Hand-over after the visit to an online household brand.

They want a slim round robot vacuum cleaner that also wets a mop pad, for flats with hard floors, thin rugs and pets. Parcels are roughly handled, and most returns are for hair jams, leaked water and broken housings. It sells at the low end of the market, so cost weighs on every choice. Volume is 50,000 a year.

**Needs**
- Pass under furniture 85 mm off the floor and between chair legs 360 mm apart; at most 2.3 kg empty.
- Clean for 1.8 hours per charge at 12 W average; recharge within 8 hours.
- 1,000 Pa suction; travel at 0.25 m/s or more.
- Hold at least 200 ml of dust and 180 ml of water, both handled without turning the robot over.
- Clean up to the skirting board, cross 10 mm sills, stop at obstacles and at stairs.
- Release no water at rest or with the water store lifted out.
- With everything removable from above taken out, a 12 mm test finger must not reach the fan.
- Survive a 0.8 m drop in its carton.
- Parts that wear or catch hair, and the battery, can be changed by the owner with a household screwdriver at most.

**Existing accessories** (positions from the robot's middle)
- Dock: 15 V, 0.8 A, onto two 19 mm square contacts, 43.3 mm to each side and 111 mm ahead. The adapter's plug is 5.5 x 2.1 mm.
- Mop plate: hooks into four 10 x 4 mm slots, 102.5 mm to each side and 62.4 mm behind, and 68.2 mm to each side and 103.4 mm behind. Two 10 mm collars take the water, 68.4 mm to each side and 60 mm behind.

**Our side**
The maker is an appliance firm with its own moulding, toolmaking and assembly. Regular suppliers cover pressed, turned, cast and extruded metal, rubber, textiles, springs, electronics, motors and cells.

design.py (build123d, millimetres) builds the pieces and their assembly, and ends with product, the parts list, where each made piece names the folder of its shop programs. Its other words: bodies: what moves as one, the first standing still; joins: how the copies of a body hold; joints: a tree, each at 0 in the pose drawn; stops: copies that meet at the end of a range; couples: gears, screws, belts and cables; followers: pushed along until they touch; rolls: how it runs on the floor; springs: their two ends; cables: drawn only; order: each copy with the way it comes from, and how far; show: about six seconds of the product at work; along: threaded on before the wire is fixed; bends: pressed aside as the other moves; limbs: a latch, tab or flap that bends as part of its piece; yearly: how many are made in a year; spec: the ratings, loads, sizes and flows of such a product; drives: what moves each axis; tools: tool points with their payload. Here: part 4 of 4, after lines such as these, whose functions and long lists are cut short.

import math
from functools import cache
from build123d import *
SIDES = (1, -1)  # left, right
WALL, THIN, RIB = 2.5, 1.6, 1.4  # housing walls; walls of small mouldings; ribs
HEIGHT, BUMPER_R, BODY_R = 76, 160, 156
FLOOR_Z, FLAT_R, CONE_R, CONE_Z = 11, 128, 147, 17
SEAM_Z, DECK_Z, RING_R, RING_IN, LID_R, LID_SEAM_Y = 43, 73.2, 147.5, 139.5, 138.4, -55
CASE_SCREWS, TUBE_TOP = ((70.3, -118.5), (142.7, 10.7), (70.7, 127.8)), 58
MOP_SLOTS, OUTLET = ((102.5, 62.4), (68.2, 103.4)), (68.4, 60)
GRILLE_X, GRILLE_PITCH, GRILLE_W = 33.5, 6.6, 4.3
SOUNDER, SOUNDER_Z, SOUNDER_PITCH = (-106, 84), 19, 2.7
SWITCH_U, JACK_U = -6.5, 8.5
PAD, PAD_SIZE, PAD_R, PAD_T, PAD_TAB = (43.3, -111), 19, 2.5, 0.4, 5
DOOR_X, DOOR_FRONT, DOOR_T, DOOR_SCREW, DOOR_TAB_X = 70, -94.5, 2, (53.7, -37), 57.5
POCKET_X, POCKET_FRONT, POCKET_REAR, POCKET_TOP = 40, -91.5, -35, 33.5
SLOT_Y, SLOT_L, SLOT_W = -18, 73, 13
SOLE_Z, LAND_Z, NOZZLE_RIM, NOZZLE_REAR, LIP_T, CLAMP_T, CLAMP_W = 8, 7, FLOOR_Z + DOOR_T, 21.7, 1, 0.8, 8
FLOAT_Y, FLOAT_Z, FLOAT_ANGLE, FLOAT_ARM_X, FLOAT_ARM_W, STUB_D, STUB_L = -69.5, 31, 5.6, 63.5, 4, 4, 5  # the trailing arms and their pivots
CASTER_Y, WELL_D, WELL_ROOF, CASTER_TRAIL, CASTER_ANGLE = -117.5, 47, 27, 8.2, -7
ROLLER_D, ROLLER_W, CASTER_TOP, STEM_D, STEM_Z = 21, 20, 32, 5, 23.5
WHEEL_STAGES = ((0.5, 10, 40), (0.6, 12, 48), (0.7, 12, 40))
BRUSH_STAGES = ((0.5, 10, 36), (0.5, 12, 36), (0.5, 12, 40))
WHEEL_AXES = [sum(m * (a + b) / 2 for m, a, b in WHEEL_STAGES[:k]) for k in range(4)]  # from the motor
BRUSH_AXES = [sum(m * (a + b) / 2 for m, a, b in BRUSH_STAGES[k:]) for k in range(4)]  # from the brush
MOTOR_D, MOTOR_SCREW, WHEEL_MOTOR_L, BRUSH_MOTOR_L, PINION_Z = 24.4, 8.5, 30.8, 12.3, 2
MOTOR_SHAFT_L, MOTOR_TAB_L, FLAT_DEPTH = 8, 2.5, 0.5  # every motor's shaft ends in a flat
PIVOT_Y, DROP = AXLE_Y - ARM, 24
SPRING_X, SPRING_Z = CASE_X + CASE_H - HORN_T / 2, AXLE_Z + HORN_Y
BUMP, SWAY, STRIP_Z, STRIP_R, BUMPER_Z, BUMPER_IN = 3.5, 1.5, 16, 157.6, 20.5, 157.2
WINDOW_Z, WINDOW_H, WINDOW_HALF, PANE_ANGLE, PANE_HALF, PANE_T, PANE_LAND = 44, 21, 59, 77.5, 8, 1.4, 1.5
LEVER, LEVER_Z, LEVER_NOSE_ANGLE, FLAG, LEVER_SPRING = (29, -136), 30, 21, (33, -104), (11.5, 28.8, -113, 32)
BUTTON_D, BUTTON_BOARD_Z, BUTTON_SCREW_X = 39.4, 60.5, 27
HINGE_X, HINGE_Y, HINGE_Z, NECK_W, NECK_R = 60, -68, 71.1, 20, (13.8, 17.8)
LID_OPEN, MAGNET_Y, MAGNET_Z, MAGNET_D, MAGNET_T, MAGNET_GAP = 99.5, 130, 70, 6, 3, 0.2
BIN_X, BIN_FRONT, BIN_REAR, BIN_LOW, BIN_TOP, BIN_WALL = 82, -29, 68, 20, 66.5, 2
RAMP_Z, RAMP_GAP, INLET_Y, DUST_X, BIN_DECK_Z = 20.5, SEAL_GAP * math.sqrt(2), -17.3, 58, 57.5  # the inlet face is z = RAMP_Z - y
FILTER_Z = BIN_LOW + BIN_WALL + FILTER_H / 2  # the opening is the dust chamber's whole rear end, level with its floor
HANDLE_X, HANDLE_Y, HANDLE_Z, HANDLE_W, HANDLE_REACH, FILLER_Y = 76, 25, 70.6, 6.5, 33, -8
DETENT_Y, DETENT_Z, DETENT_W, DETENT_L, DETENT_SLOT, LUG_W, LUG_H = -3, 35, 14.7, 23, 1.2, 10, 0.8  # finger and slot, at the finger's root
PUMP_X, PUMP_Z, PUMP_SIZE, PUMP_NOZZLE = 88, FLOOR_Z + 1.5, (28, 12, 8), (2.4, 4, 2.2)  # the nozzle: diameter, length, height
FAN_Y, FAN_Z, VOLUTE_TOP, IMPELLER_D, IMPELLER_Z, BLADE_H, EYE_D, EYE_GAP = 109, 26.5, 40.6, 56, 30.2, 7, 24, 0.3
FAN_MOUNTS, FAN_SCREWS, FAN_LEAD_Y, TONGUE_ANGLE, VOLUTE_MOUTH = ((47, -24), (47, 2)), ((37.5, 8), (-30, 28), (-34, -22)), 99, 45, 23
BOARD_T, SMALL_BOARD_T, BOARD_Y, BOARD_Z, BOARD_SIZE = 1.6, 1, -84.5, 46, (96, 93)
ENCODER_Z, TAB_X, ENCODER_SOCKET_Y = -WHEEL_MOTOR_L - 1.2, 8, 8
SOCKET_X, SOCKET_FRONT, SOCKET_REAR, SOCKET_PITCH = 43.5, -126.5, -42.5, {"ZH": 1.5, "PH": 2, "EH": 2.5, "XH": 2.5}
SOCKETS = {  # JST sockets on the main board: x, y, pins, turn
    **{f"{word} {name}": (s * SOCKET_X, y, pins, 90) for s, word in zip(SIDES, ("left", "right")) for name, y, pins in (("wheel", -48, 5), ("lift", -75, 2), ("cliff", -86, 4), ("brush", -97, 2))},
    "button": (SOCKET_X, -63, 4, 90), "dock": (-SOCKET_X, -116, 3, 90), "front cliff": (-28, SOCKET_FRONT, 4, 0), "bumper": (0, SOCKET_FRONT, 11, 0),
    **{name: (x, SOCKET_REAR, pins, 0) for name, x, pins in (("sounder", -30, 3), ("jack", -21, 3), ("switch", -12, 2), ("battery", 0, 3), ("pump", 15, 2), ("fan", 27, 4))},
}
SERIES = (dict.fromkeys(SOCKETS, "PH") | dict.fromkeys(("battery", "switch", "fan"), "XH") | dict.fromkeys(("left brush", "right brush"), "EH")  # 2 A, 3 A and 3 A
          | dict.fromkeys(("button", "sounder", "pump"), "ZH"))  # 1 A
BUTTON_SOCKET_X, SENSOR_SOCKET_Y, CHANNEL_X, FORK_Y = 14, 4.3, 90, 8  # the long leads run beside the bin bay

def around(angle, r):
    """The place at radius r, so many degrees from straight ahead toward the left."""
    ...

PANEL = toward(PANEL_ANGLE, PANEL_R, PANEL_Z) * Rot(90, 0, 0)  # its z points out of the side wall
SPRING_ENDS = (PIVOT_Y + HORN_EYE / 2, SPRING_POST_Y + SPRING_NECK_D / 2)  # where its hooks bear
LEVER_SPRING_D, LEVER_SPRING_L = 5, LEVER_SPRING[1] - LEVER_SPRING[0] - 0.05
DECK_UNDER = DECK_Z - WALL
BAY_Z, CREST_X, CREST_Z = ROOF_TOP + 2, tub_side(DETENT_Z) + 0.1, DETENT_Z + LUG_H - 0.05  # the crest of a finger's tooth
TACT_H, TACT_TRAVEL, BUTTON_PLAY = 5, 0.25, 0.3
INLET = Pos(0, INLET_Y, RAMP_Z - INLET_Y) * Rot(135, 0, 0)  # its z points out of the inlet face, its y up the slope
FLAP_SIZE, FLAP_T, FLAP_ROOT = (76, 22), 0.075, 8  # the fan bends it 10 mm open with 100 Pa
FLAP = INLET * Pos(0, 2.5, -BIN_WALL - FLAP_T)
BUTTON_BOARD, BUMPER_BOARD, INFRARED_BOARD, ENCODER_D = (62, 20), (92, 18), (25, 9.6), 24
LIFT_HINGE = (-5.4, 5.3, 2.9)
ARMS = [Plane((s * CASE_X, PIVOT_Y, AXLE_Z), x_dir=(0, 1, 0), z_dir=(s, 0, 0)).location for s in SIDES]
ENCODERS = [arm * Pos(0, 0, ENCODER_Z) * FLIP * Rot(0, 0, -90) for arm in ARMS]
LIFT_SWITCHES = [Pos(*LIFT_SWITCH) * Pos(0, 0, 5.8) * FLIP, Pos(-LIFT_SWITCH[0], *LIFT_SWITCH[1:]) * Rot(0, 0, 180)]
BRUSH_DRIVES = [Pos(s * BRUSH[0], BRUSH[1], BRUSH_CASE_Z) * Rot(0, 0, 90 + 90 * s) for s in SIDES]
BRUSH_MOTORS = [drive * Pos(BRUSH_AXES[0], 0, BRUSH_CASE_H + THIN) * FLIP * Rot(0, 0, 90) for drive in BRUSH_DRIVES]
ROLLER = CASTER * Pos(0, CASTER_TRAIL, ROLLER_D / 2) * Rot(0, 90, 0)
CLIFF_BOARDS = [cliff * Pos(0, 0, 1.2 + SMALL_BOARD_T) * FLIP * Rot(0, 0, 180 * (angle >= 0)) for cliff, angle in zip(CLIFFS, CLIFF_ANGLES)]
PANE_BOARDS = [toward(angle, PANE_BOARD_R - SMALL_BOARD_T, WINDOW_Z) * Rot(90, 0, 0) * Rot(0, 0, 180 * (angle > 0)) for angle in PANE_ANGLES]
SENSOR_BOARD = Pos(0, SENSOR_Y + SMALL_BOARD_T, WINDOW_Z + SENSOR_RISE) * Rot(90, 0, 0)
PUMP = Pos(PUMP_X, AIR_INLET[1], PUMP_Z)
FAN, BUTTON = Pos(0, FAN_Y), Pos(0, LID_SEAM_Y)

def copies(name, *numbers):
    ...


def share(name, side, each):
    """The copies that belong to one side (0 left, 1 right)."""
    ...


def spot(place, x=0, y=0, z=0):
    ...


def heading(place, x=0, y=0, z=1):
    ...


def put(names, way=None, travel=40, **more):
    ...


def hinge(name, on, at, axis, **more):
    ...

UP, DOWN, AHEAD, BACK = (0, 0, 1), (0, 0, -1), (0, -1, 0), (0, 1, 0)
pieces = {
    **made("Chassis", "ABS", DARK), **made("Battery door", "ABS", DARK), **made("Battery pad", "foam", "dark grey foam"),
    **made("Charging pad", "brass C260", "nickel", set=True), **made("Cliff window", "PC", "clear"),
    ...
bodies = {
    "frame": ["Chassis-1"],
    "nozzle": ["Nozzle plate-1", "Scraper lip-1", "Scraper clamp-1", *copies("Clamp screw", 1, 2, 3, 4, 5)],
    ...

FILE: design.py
joints = [
    hinge("nozzle", "frame", (0, FLOAT_Y, FLOAT_Z), (1, 0, 0), range=[0, FLOAT_ANGLE]),
    hinge("swivel", "frame", (0, CASTER_Y, CASTER_TOP - 4), UP), hinge("roller", "swivel", spot(ROLLER), heading(ROLLER)),
    hinge("fan", "frame", (0, FAN_Y, FAN_Z), DOWN),
    {"name": "bumper", "type": "slide", "on": "frame", "moves": "bumper", "at": [0, CASE_SCREWS[0][1], TUBE_TOP + 1], "axis": list(BACK), "range": [0, BUMP]},  # it also sways by SWAY to each side
    hinge("lid", "frame", (0, HINGE_Y, HINGE_Z), (1, 0, 0), range=[0, LID_OPEN], holds_by="hand"),  # shut, its magnets hold it with 5 N; open, it leans past upright
    {"name": "button", "type": "slide", "on": "frame", "moves": "button", "at": [0, LID_SEAM_Y, DECK_Z], "axis": list(DOWN), "range": [-BUTTON_PLAY, TACT_TRAVEL],
     "holds_by": ["Start switch plunger-1", "Start switch-1"]},  # the button only lies on the plunger, which stays down when it rises into its play
    hinge("rocker", "frame", spot(PANEL, SWITCH_U, 0, 0.75), heading(PANEL, 0, 1, 0), range=[0, 22], holds_by=["Power rocker-1", "Power switch-1"]),
    {"name": "container", "type": "slide", "on": "frame", "moves": "container", "at": [0, HANDLE_Y, FILTER_Z], "axis": list(UP), "range": [0, 60], "after": {"lid": LID_OPEN}, "comes_out": True,
     "holds_by": "hand"},  # seated, the two detents hold it down; above them the hand carries it
    {"name": "filter", "type": "slide", "on": "container", "moves": "filter", "at": [0, BIN_REAR, FILTER_Z], "axis": list(BACK), "range": [0, 30], "after": {"lid": LID_OPEN, "container": 60}, "comes_out": True,
     "holds_by": ["Filter frame-1", "Container tub-1"]},
    hinge("handle", "container", (0, HANDLE_Y, HANDLE_Z), (1, 0, 0), range=[0, 180], after={"lid": LID_OPEN}, holds_by="hand"),  # let go, it lies flat on the cover
]
stops = [
    {"joint": "nozzle", "at": 0, "between": ["Nozzle plate-1", "Battery door-1"]}, {"joint": "nozzle", "at": FLOAT_ANGLE, "between": ["Nozzle plate-1", "Chassis-1"]},
    *[{"joint": "bumper", "at": at, "between": ["Bumper-1", "Top shell-1"]} for at in (0, BUMP)],
    {"joint": "container", "at": 0, "between": ["Container tub-1", "Chassis-1"]}, {"joint": "lid", "at": 0, "between": ["Lid-1", "Top shell-1"]}, {"joint": "lid", "at": LID_OPEN, "between": ["Lid-1", "Fascia-1"]},
    {"joint": "filter", "at": 0, "between": ["Filter frame-1", "Container tub-1"]}, {"joint": "button", "at": -BUTTON_PLAY, "between": ["Button-1", "Top shell-1"]}, {"joint": "button", "at": TACT_TRAVEL, "between": ["Start switch plunger-1", "Start switch-1"]},
]
joins = [
    ["Battery pad-1", "Chassis-1", "glue"], ["Sounder-1", "Chassis-1", "glue"], ["Power switch-1", "Chassis-1", "snap"], ["Bellows-1", "Chassis-1", "press"], ["Caster stem-1", "Chassis-1", "snap"],
    ["Roller axle-1", "Caster body-1", "snap"], ["Roller tread-1", "Roller core-1", "overmould"], *[[window_copy, "Chassis-1", "glue"] for window_copy in copies("Cliff window", 1, 2, 3)],
    ["Impeller-1", "Fan motor shaft-1", "press"], ["Impeller shroud-1", "Impeller-1", "weld"], ["Fan duct-1", "Volute cover-1", "weld"], ["Duct seal-1", "Fan duct-1", "glue"],
    ["Front window-1", "Bumper-1", "glue"], ["Start switch-1", "Button board-1", "solder"], ["Lid magnet-1", "Lid-1", "glue"], ["Lid magnet-2", "Top shell-1", "glue"],
    ["Container deck-1", "Container tub-1", "weld"], ["Container cover-1", "Container tub-1", "weld"], ["Water plug-1", "Container cover-1", "press"], ["Tank vent-1", "Container cover-1", "glue"], ["Inlet seal-1", "Container tub-1", "glue"],
    ["Inlet flap-1", "Container tub-1", "glue"], ["HEPA filter-1", "Filter frame-1", "press"],
    ["Air pump-1", "Chassis-1", "glue"], ["Air port-1", "Chassis-1", "glue"], ["Air port-1", "Air pump-1", "press"],
    *[joined for k in (1, 2, 3) for joined in ([f"Cliff hood-{k}", f"Cliff window-{k}", "glue"], [f"Water valve-{k}", "Container tub-1", "press"], [f"Duckbill-{k}", f"Water valve-{k}", "press"])],
    *[[f"Sensor hood-{k}", window_copy, "glue"] for k, window_copy in enumerate([*copies("Side window", 1, 2), *["Front window-1"] * 2], 1)],
]
limbs = [
    {"name": "flap", "of": "Inlet flap-1", "box": [[-40, -13, -1], [40, FLAP_ROOT, 1]], "at": spot(FLAP, 0, FLAP_ROOT, FLAP_T / 2), "axis": [1, 0, 0], "range": [0, 45]},
]
couples, followers, springs, drives, bends, side_steps = [], [], [], [], [["Bellows-1", "Nozzle plate-1"]], []
for side, (s, word) in enumerate(zip(SIDES, ("left", "right"))):
    one = lambda name: f"{name}-{side + 1}"
    handed = lambda name: f"{word.title()} {name}-1"
    case, cover, carrier, lever, arm, out, inward = handed("gear case"), handed("gear cover"), handed("wheel carrier"), handed("bumper lever"), f"{word} arm", (s, 0, 0), (-s, 0, 0)
    wheel_train = [(f"{word} rotor", one("Motor pinion")), (f"{word} first gear", one("First gear")), (f"{word} second gear", one("Second gear")), (f"{word} wheel", one("Output gear"))]
    brush_train = [(f"{word} brush rotor", f"Motor pinion-{side + 3}"), *zip((f"{word} brush gear 1", f"{word} brush gear 2"), share("Brush gear", side, 2)), (f"{word} brush", one("Brush shaft"))]
    tufts, bushes = share("Tuft", side, 3), share("Wheel bush", side, 2)
    bodies[arm] = [case, cover, one("Wheel motor"), one("Encoder board"), *bushes, *share("Gear cover screw", side, 3), *share("Wheel motor screw", side, 2), *share("Wheel gear pin", side, 2)]
    bodies.update({name: [gear] for name, gear in wheel_train + brush_train}, **{f"{word} lever": [lever], f"{word} lift switch": [one("Lift switch lever")]})
    bodies[f"{word} rotor"] += [one("Wheel motor shaft"), one("Encoder magnet")]
    bodies[f"{word} wheel"] += [one("Wheel shaft"), one("Wheel hub"), one("Tyre"), one("Hub screw")]
    bodies[f"{word} brush rotor"] += [one("Brush motor shaft")]
    bodies[f"{word} brush"] += [one("Brush core"), one("Brush arms"), one("Felt washer"), *tufts]
    joints += [hinge(arm, "frame", spot(ARMS[side]), (-1, 0, 0), range=[0, DROP], lifted=True),
               *[hinge(name, arm, spot(ARMS[side], x), (1, 0, 0)) for (name, _), x in zip(wheel_train, WHEEL_AXES)],
               *[hinge(name, "frame", spot(BRUSH_DRIVES[side], x, 0, 6), (0, 0, -s)) for (name, _), x in zip(brush_train, BRUSH_AXES)],
               hinge(f"{word} lever", "frame", (s * LEVER[0], LEVER[1], LEVER_Z + 1.5), (0, 0, s), range=[-1, 10]),
               hinge(f"{word} lift switch", "frame", spot(LIFT_SWITCHES[side], *LIFT_HINGE), heading(LIFT_SWITCHES[side], z=-1), range=[0, 10])]
    for train, stages in ((wheel_train, WHEEL_STAGES), (brush_train, BRUSH_STAGES)):
        couples += [{"follows": train[k][0], "drive": train[k + 1][0], "ratio": -stages[k][2] / stages[k][1], "between": [train[k][1], train[k + 1][1]]} for k in (2, 1, 0)]
    stops += [{"joint": arm, "at": at, "between": [case, carrier]} for at in (0, DROP)] + [{"joint": f"{word} lever", "at": -1, "between": [lever, "Chassis-1"]}]
    limbs += [{"name": f"{word} detent", "of": "Top shell-1", "box": [[s * (BIN_X + 2) - 4, DETENT_Y - DETENT_W / 2 - 0.8, DETENT_Z - 3], [s * (BIN_X + 2) + 4, DETENT_Y + DETENT_W / 2 + 0.8, CREST_Z + DETENT_L - 0.5]],
               "at": [s * (BIN_X + 2), DETENT_Y, CREST_Z + DETENT_L - 0.5], "axis": [0, -s, 0], "range": [0, 3]}]
    followers += [{"joint": f"{word} lever", "between": [lever, "Bumper-1"], "toward": -1}, {"joint": f"{word} lift switch", "between": [one("Lift switch lever"), case], "toward": -1},
                  {"joint": f"{word} detent", "between": [f"{word} detent", "Container tub-1"], "toward": -1}]
    springs += [{"copy": one("Wheel spring"), "from": [arm, [s * SPRING_X, SPRING_ENDS[0], SPRING_Z]], "to": ["frame", [s * SPRING_X, SPRING_ENDS[1], SPRING_Z]]},
                {"copy": one("Lever spring"), "from": [f"{word} lever", [s * LEVER_SPRING[1], *LEVER_SPRING[2:]]], "to": ["frame", [s * (LEVER_SPRING[1] - LEVER_SPRING_L), *LEVER_SPRING[2:]]]}]
    drives += [{"joint": f"{word} wheel", "by": [one("Wheel motor"), one("Wheel motor shaft")], "rated": 0.09, "peak": 0.25, "speed": 540, "brake": False},
               {"joint": f"{word} brush", "by": [one("Brush motor"), one("Brush motor shaft")], "rated": 0.025, "peak": 0.08, "speed": 900, "brake": False}]
    bends += [[tuft_copy, "Scraper lip-1"] for tuft_copy in tufts]
    joins += [[one("Charging pad"), "Chassis-1", "stake"],  # its two tabs are folded over inside the floor
              [one("Handle pin"), "Container cover-1", "press"], [one("Wick"), one("Water valve"), "press"],
              [one("Side window"), "Bumper-1", "glue"], [one("Bump sensor"), "Main board-1", "solder"], [one("Lift switch"), carrier, "glue"],
              *[[name, case, "press"] for name in bushes + share("Wheel gear pin", side, 2)], [one("Encoder board"), one("Wheel motor"), "solder"],
              [one("Motor pinion"), one("Wheel motor shaft"), "press"], [one("Encoder magnet"), one("Wheel motor shaft"), "glue"], [one("Output gear"), one("Wheel shaft"), "press"], [one("Tyre"), one("Wheel hub"), "overmould"],
              *[[name, one("Brush case"), "press"] for name in share("Brush gear pin", side, 2)], [brush_train[0][1], one("Brush motor shaft"), "press"], [one("Felt washer"), one("Brush shaft"), "press"],
              [one("Brush core"), one("Brush shaft"), "snap"], *[[one("Brush arms"), name, "overmould"] for name in [one("Brush core"), *tufts]]]
    side_steps += [
        {"group": f"{word} brush motor", "steps": [put([one("Brush motor"), one("Brush motor shaft")]), put(brush_train[0][1], DOWN), put(one("Brush cover"), DOWN), put(share("Brush motor screw", side, 2), DOWN)]},
        {"group": f"{word} brush drive", "steps": [put(one("Brush case")), put(share("Brush gear pin", side, 2), UP), *[put(gear, UP) for _, gear in brush_train[:0:-1]], put(f"@{word} brush motor", UP), put(one("Felt washer"), DOWN)]},
        put(f"@{word} brush drive", UP, 60), put(share("Brush drive screw", side, 3), UP),
        {"group": f"{word} wheel motor", "steps": [put([one("Wheel motor"), one("Wheel motor shaft")]), put(one("Motor pinion"), out), put(one("Encoder board"), inward), put(one("Encoder magnet"), inward)]},
        {"group": f"{word} tyred wheel", "steps": [put(one("Wheel hub")), put(one("Tyre"), inward)]},  # the tyre is moulded onto the hub, not pushed on
        {"group": f"{word} wheel module", "steps": [
            put(case), put(bushes[0], inward), put(bushes[1], out), put(share("Wheel gear pin", side, 2), out), put(f"@{word} wheel motor", inward), put(share("Wheel motor screw", side, 2), out),
            put(one("Output gear"), out), put(one("Wheel shaft"), out), put(one("First gear"), out), put(one("Second gear"), out), put(cover, out), put(share("Gear cover screw", side, 3), out),
            put(f"@{word} tyred wheel", inward), put(one("Hub screw"), inward)]},
        put(f"@{word} wheel module", UP, 80), put(carrier, UP, 60), put(share("Carrier screw", side, 3), UP), put([one("Lift switch"), one("Lift switch lever")], UP),
        put(one("Wheel spring"), UP), put(one("Spring post washer"), UP), put(one("Spring post screw"), UP),
        {"group": f"{word} sprung lever", "steps": [put(lever), put(one("Lever spring"), inward)]}, put(f"@{word} sprung lever", UP), put(one("Lever washer"), UP), put(one("Lever screw"), UP),
        {"group": f"{word} side brush", "steps": [put([one("Brush core"), *tufts]), put(one("Brush arms"), UP)]},  # core and tufts lie in the mould of the arms
    ]
drives.append({"joint": "fan", "by": ["Fan motor-1", "Fan motor shaft-1"], "rated": 0.004, "peak": 0.008, "speed": 90000, "brake": False})

pair = lambda name: copies(name, 1, 2)
order = [
    put("Chassis-1"), put(pair("Charging pad"), DOWN), *[put(copies(name, 1, 2, 3), UP) for name in ("Cliff window", "Cliff hood", "Infrared board", "Infrared board screw")],
    {"group": "pump with port", "steps": [put("Air pump-1"), put("Air port-1", (-1, 0, 0))]}, put("@pump with port", UP),
    put("Sounder-1", UP), put(["Power switch-1", "Power rocker-1"], heading(PANEL)), put("Charging socket-1", heading(PANEL)), put("Socket nut-1", heading(PANEL, z=-1), 15), put("Bellows-1", DOWN),
    *side_steps,
    {"group": "closed impeller", "steps": [put("Impeller-1"), put("Impeller shroud-1", UP)]},
    {"group": "ducted cover", "steps": [put("Volute cover-1"), put("Fan duct-1", UP), put("Duct seal-1", AHEAD)]},
    {"group": "fan unit", "steps": [put("Volute-1"), put(copies("Fan grommet", 1, 2, 3, 4), DOWN), put(["Fan motor-1", "Fan motor shaft-1"], DOWN), put(pair("Fan motor screw"), UP), put("@closed impeller", UP),
                                    put("@ducted cover", UP), put(copies("Volute screw", 1, 2, 3), UP)]},
    put("@fan unit", UP, 60), put(copies("Fan washer", 1, 2, 3, 4), UP), put(copies("Fan screw", 1, 2, 3, 4), UP),
    {"group": "controller", "steps": [put("Main board-1"), put(pair("Bump sensor"), DOWN)]}, put("@controller", UP), put(copies("Main board screw", 1, 2, 3, 4), UP),
    {"group": "glazed bumper", "steps": [
        put("Bumper-1"), put("Front window-1", AHEAD), put("Front hood-1", BACK), put("Bumper board-1", BACK), put(pair("Bumper board screw"), BACK),
        *[put(name, heading(place)) for name, place in zip(pair("Side window"), PANE_BOARDS)],
        *[put(name, heading(place, z=-1)) for k, place in enumerate(PANE_BOARDS) for name in (f"Sensor hood-{k + 1}", f"Infrared board-{k + 4}", f"Infrared board screw-{k + 4}")]]},
    {"group": "filter pack", "steps": [put("Filter frame-1"), put("Prefilter-1", BACK), put("HEPA filter-1", BACK)]},
    {"group": "dust and water container", "steps": [
        put("Container tub-1"), put(copies("Water valve", 1, 2, 3), DOWN), put(copies("Duckbill", 1, 2, 3), UP), put(pair("Wick"), UP),
        put("Inlet flap-1", UP), put("Inlet seal-1", heading(INLET)), put("Container deck-1", UP), put("Container cover-1", UP), put("Tank vent-1", UP),
        put("Container handle-1", UP), put("Handle pin-1", (1, 0, 0)), put("Handle pin-2", (-1, 0, 0)), put("Water plug-1", UP), put("@filter pack", BACK)]},
    {"group": "start board", "steps": [put("Button board-1"), put(["Start switch-1", "Start switch plunger-1"], UP)]},
    {"group": "lid with magnet", "steps": [put("Lid-1"), put("Lid magnet-1", DOWN)]},
    {"group": "top", "steps": [put("Top shell-1"), put("Button-1", DOWN), put("@start board", DOWN), put(pair("Button board screw"), DOWN), put("Lid magnet-2", UP),
                               put("@lid with magnet", UP), put("Fascia-1", UP), put(copies("Fascia screw", 1, 2, 3, 4, 5, 6), DOWN),
                               put("@glazed bumper", AHEAD, 180, turn={"at": [0, 0, DECK_UNDER], "axis": [1, 0, 0], "angle": 2})]},
    put("@top", UP, 70), put(copies("Case screw", 1, 2, 3, 4, 5, 6), DOWN, 70),
    put("Left bumper strip-1", DOWN), put("Right bumper strip-1", DOWN), put(copies("Strip screw", 1, 2, 3, 4, 5, 6), DOWN),
    {"group": "floating nozzle", "steps": [put("Nozzle plate-1"), put("Scraper lip-1", DOWN), put("Scraper clamp-1", DOWN), put(copies("Clamp screw", 1, 2, 3, 4, 5), DOWN)]},
    put("Battery pad-1", DOWN), put("Battery-1", DOWN), put("@floating nozzle", DOWN),
    put("Battery door-1", path=[[0, 1.4, -0.3], [0, 0, -40]], turn={"at": [0, DOOR_FRONT, FLOOR_Z], "axis": [-1, 0, 0], "angle": 20}), put(pair("Door screw"), DOWN),
    {"group": "caster roller", "steps": [put("Roller core-1"), put("Roller tread-1", heading(ROLLER)), put("Roller axle-1", heading(ROLLER))]},  # the tread is moulded onto the core
    {"group": "caster", "steps": [put("Caster body-1"), put("Caster stem-1", DOWN), put("@caster roller", DOWN)]},
    put("@caster", DOWN, 50), put("@left side brush", DOWN), put("@right side brush", DOWN),
    put("@dust and water container", UP, 70, aside={name: [0, -130, 130] for name in bodies["lid"]}),  # the lid swings open for it
]


def lead(d, colour, *corners, start="frame", end="frame"):
    """A cable along straight runs with rounded corners. If its first end moves, it hangs free through the first two bends."""
    points = [Vector(c) for c in corners]
    ways = [(b - a).normalized() for a, b in zip(points, points[1:])]
    through = []
    for point, before, after in zip(points[1:], ways, ways[1:]):
        back = 3.3 * d * math.tan(math.radians(before.get_angle(after)) / 2)
        through += [(end, point - before * back, before), (end, point + after * back, after)]
    through = [(start, points[0], ways[0]), *through[3 * (start != end):], (end, points[-1], ways[-1])]
    return {"d": d, "finish": f"{colour} rubber", "through": [[body, [round(v, 2) for v in point], [round(v, 3) for v in way]] for body, point, way in through]}


def plug(socket, height, pin):
    """The last two corners of a wire: over its pin of a socket on the main board, and in it."""
    x, y, pins, turn = SOCKETS[socket]
    place = Pos(x, y) * Rot(0, 0, turn) * Pos((pin - (pins - 1) / 2) * SOCKET_PITCH[SERIES[socket]], 0)
    return spot(place, z=height), spot(place, z=BOARD_Z + BOARD_T + 0.5)


def loom(colours, row, *corners, to=None, twist=None, **ends):
    """Thin wires side by side along row, from pin 1 on; to: the socket on the main board that they go to, and the height from which they drop into it;
    twist: the corner at which the row turns over, so that pin 1 meets pin 1."""
    points, rows = [Vector(c) for c in corners], [Vector(row)] * len(corners)
    if twist:
        rows[twist:] = [rows[0].cross(points[twist + 1] - points[twist - 1]).normalized(), *[-r for r in rows[twist + 1:]]]
    shifts = [THIN_WIRE * (pin - (len(colours) - 1) / 2) for pin in range(len(colours))]
    return [lead(THIN_WIRE, colour, *[point + r * shift for point, r in zip(points, rows)], *(plug(to[0], to[1] + rows[-1].Z * shift, pin) if to else ()), **ends)
            for pin, (colour, shift) in enumerate(zip(colours, shifts))]


# Rails:  battery, 11.1 V 2.6 Ah (9 to 12.6 V) -> 3 A fuse -> side switch -> motor rail, 1.1 A running, 2.4 A with wheels and brushes stalled
#         3.3 V 2 A from the main board's step-down converter, fed by the motor rail or the charger: controller, gyroscope, radio, sensors
#         15 V 0.8 A from the charging socket or the two pads -> diodes -> CN3703 charger on the main board -> battery, 0.5 A to 12.6 V
# Wheel motors (0.8 A stalled): an H-bridge each, limited to 0.5 A; 5 wires carry the motor, and the Hall encoder's supply and signal
# Brush motors (0.35 A stalled): one low-side switch with shunt, 2 wires each.  Fan (0.7 A): 4 wires for supply, speed and tacho
# Air pump (3 V, 0.12 A, in short strokes while mopping): 2 wires to a low-side switch
# Lift switches: 2 wires each, NO to an input and COM to ground.  Cliff sensors: 4 wires each to analogue inputs.  Bump sensors: soldered under the main board
# Bumper board (two front sensors, two dock receivers): 11 wires; the two corner and two wall sensors hang on it by 4 wires each
# Start button and its lamps: 4 wires.  Sounder: 2 wires to a transistor.  The side switch cuts all drives.
# The leads of bumper and button lie in loops, so that they are plugged in with the top held 120 above the chassis.
WIRE, THIN_WIRE, POLES = 1.2, 0.9, ("red", "black")  # AWG 24 and AWG 28
FOUR_WIRES = (*POLES, "yellow", "white")
on_back = lambda board, x: spot(board, x, 0, -1.4)  # in the mouth of a small board's socket
cables = [
    *loom(FOUR_WIRES, (-1, -1, 0), on_back(CLIFF_BOARDS[0], 11), on_back(CLIFF_BOARDS[0], 20), (-20, -135, 33.6), (-20, -135, 60), to=("front cliff", 60)),
    *loom((*FOUR_WIRES, "green", "blue", "orange", "grey", "brown", "purple", "pink"), (1, 0, 0), *[spot(SENSOR_BOARD, 0, y, -1.4) for y in (BUMPER_BOARD[1] / 2 - 1.5, 18.6)],
          (0, -130, 64.6), (0, -69, 64.6), (0, -69, 58.5), to=("bumper", 58.5), start="bumper"),
    *[lead(THIN_WIRE, colour, (BUTTON_SOCKET_X + d, LID_SEAM_Y - 8, z), (BUTTON_SOCKET_X + d, -132 + d, z), (35 - d, -132 + d, z), (35 - d, over[1], z), over, socket)
      for pin, colour in enumerate(FOUR_WIRES) for d, z in [((pin - 1.5) * THIN_WIRE, BUTTON_BOARD_Z + SMALL_BOARD_T + 1.4)] for over, socket in [plug("button", z, pin)]],
    *loom(FOUR_WIRES, UP, spot(FAN, 9.8, FAN_LEAD_Y - FAN_Y, 22.5), (45, FAN_LEAD_Y, 22.5), (57, FAN_LEAD_Y, 40.5), (CHANNEL_X, FAN_LEAD_Y, 40.5), (CHANNEL_X, -36, 63), to=("fan", 63)),
    *[lead(WIRE, colour, (33, front, z - 1.3), (27, front, z), (turn, front, z), (turn, back, z), (x, back, z), (x, SOCKET_REAR, BOARD_Z - 0.5))  # its loop lets the pack out before it is unplugged
      for pin, colour in enumerate(("red", "yellow", "black")) for x, d, z in [(plug("battery", 0, pin)[0][0], (pin - 1) * 1.3, POCKET_TOP - 1)]
      for front, back, turn in [(SOCKET_REAR - 11.4 - d, SOCKET_REAR - 0.7 + d, -20 - d)]],
]
for pin, (s, colour) in enumerate(zip(SIDES, POLES)):
    channel = lambda z, y: [(-CHANNEL_X + s * 1.3, y, z), (-CHANNEL_X + s * 1.3, -37 + s * 1.3, z)]
    tab = (s * PAD[0], PAD[1] - PAD_SIZE / 2 + 1.2)
    cables.append(lead(WIRE, colour, (*tab, FLOOR_Z + WALL + PAD_T), (*tab, 22), (s * 54, tab[1], 30), (s * 54, tab[1], 57 - s), *plug("dock", 57 - s, 2 * pin)))
    for name, u, depth, z, way in (("switch", SWITCH_U + 5 * pin, -16.5, 62, pin), ("jack", JACK_U + s * 1.6, -13, 63.5, 2 * pin)):
        behind = spot(PANEL, u, 0, depth - 9)
        cables.append(lead(WIRE, "red" if name == "switch" else colour, spot(PANEL, u, 0, depth), behind, (*behind[:2], z), *channel(z, 44), *plug(name, z, way)))
    terminal = (SOUNDER[0] + s * 1.5, SOUNDER[1] - 6)
    cables.append(lead(THIN_WIRE, colour, (*terminal, SOUNDER_Z + 2.5), (*terminal, 65), *channel(65, 62), *plug("sounder", 65, 2 * pin)))
    terminal, behind = [spot(PUMP, PUMP_SIZE[0] + x, s * 3, PUMP_SIZE[2] / 2) for x in (2, 7)]
    cables.append(lead(THIN_WIRE, colour, terminal, behind, (*behind[:2], 65), (CHANNEL_X + s * 1.3, behind[1], 65), (CHANNEL_X + s * 1.3, -35 - s * 1.3, 65), *plug("pump", 65, pin)))
for side, (s, word) in enumerate(zip(SIDES, ("left", "right"))):
    cables += [
        *loom(("brown", *POLES, "white", "blue"), heading(ENCODERS[side], -1, 0, 0), *[spot(ENCODERS[side], 0, ENCODER_SOCKET_Y, z) for z in (SMALL_BOARD_T, 17)], (s * 64, -43, 59),
              to=(f"{word} wheel", 59), start=f"{word} arm"),
        *loom(FOUR_WIRES, heading(CLIFF_BOARDS[side + 1], 0, -1, 0), *[on_back(CLIFF_BOARDS[side + 1], x) for x in (11, 34.5)], (s * 84, -87, 61), to=(f"{word} cliff", 61)),
        *loom(FOUR_WIRES, (0, 0, -s), *[spot(SENSOR_BOARD, s * x, SENSOR_SOCKET_Y, -1.4) for x in (44.5, 54)], *[(*around(s * angle, 154), WINDOW_Z + 7.5) for angle in (31, 42, 53)],
              (*around(s * 64, 154), WINDOW_Z), *[on_back(PANE_BOARDS[side], x) for x in (20, 11)], twist=2, start="bumper", end="bumper"),
        *loom(FOUR_WIRES, (0, 0, -s), *[spot(SENSOR_BOARD, s * x, -SENSOR_SOCKET_Y, -1.4) for x in (44.5, 54)], (*around(s * 28, 153), WINDOW_Z), *[on_back(PANE_BOARDS[side + 2], x) for x in (20, 11)],
              twist=2, start="bumper", end="bumper")]
    for pin, colour in enumerate(POLES):
        over, socket = plug(f"{word} lift", 57, pin)
        terminal = spot(LIFT_SWITCHES[side], -5.08 * pin, -5, 2.9)  # NO in the middle, COM at the hinge
        bend = (terminal[0], terminal[1] + 4.2)
        tab = spot(BRUSH_MOTORS[side], s * TAB_X * (2 * pin - 1), 0, -BRUSH_MOTOR_L - MOTOR_TAB_L)
        cables += [lead(WIRE, "green", terminal, (*bend, terminal[2]), (*bend, 63), (bend[0], over[1], 63), (s * 78, over[1], 57), over, socket), lead(WIRE, colour, tab, (*tab[:2], 57), *plug(f"{word} brush", 57, pin))]

product = {
    "name": "Slim round robot vacuum cleaner",
    "yearly": 50000,
    "pieces": pieces, "bodies": bodies, "joins": joins, "joints": joints, "stops": stops, "couples": couples, "followers": followers, "springs": springs, "bends": bends, "drives": drives,
    "limbs": limbs,
    "rolls": {"along": list(AHEAD), "wheels": [["left wheel", "Tyre-1"], ["right wheel", "Tyre-2"], ["roller", "Roller tread-1"]]},
    "tools": [{"on": "Container tub-1", "at": [0, HANDLE_Y, FILTER_Z], "payload_kg": 0.3}],
    "cables": cables,
    "order": order,
    "show": [
        {"move": {"button": TACT_TRAVEL}, "seconds": 0.2},
        {"move": {"button": 0, "roll": 300, "left brush": 900, "right brush": 900, "fan": 7200, "flap": 45}, "seconds": 2, "steady": True},
        {"move": {"roll": 304, "bumper": BUMP, "nozzle": 4, "left brush": 1080, "right brush": 1080, "fan": 8640}, "seconds": 0.4, "steady": True},
        {"move": {"roll": 150, "bumper": 0, "nozzle": 0, "left brush": 1440, "right brush": 1440, "fan": 12240}, "seconds": 1, "steady": True},
        {"move": {"flap": 0, "lid": LID_OPEN}, "seconds": 1},
        {"move": {"handle": 90}, "seconds": 0.5},
        {"move": {"container": 60}, "seconds": 0.8},
        {"move": {"filter": 30}, "seconds": 0.5},
    ],
    "spec": {"size": [2 * BUMPER_R, 2 * BUMPER_R, HEIGHT], "grams": 2000, "volts": 11.1, "watts": 12, "run_hours": 1.8,
             "flows": [{"of": "air", "bar": -0.01, "in": [0, SLOT_Y, NOZZLE_RIM], "out": [GRILLE_X, 132, CONE_Z], "open": {"flap": 45}},
                       {"of": "water", "bar": 0.03, "in": [0, FILLER_Y + 12, BIN_DECK_Z + 4], "out": [*OUTLET, BIN_LOW - 4]}]},  # the water flows only while the pump's air opens the duckbills
}
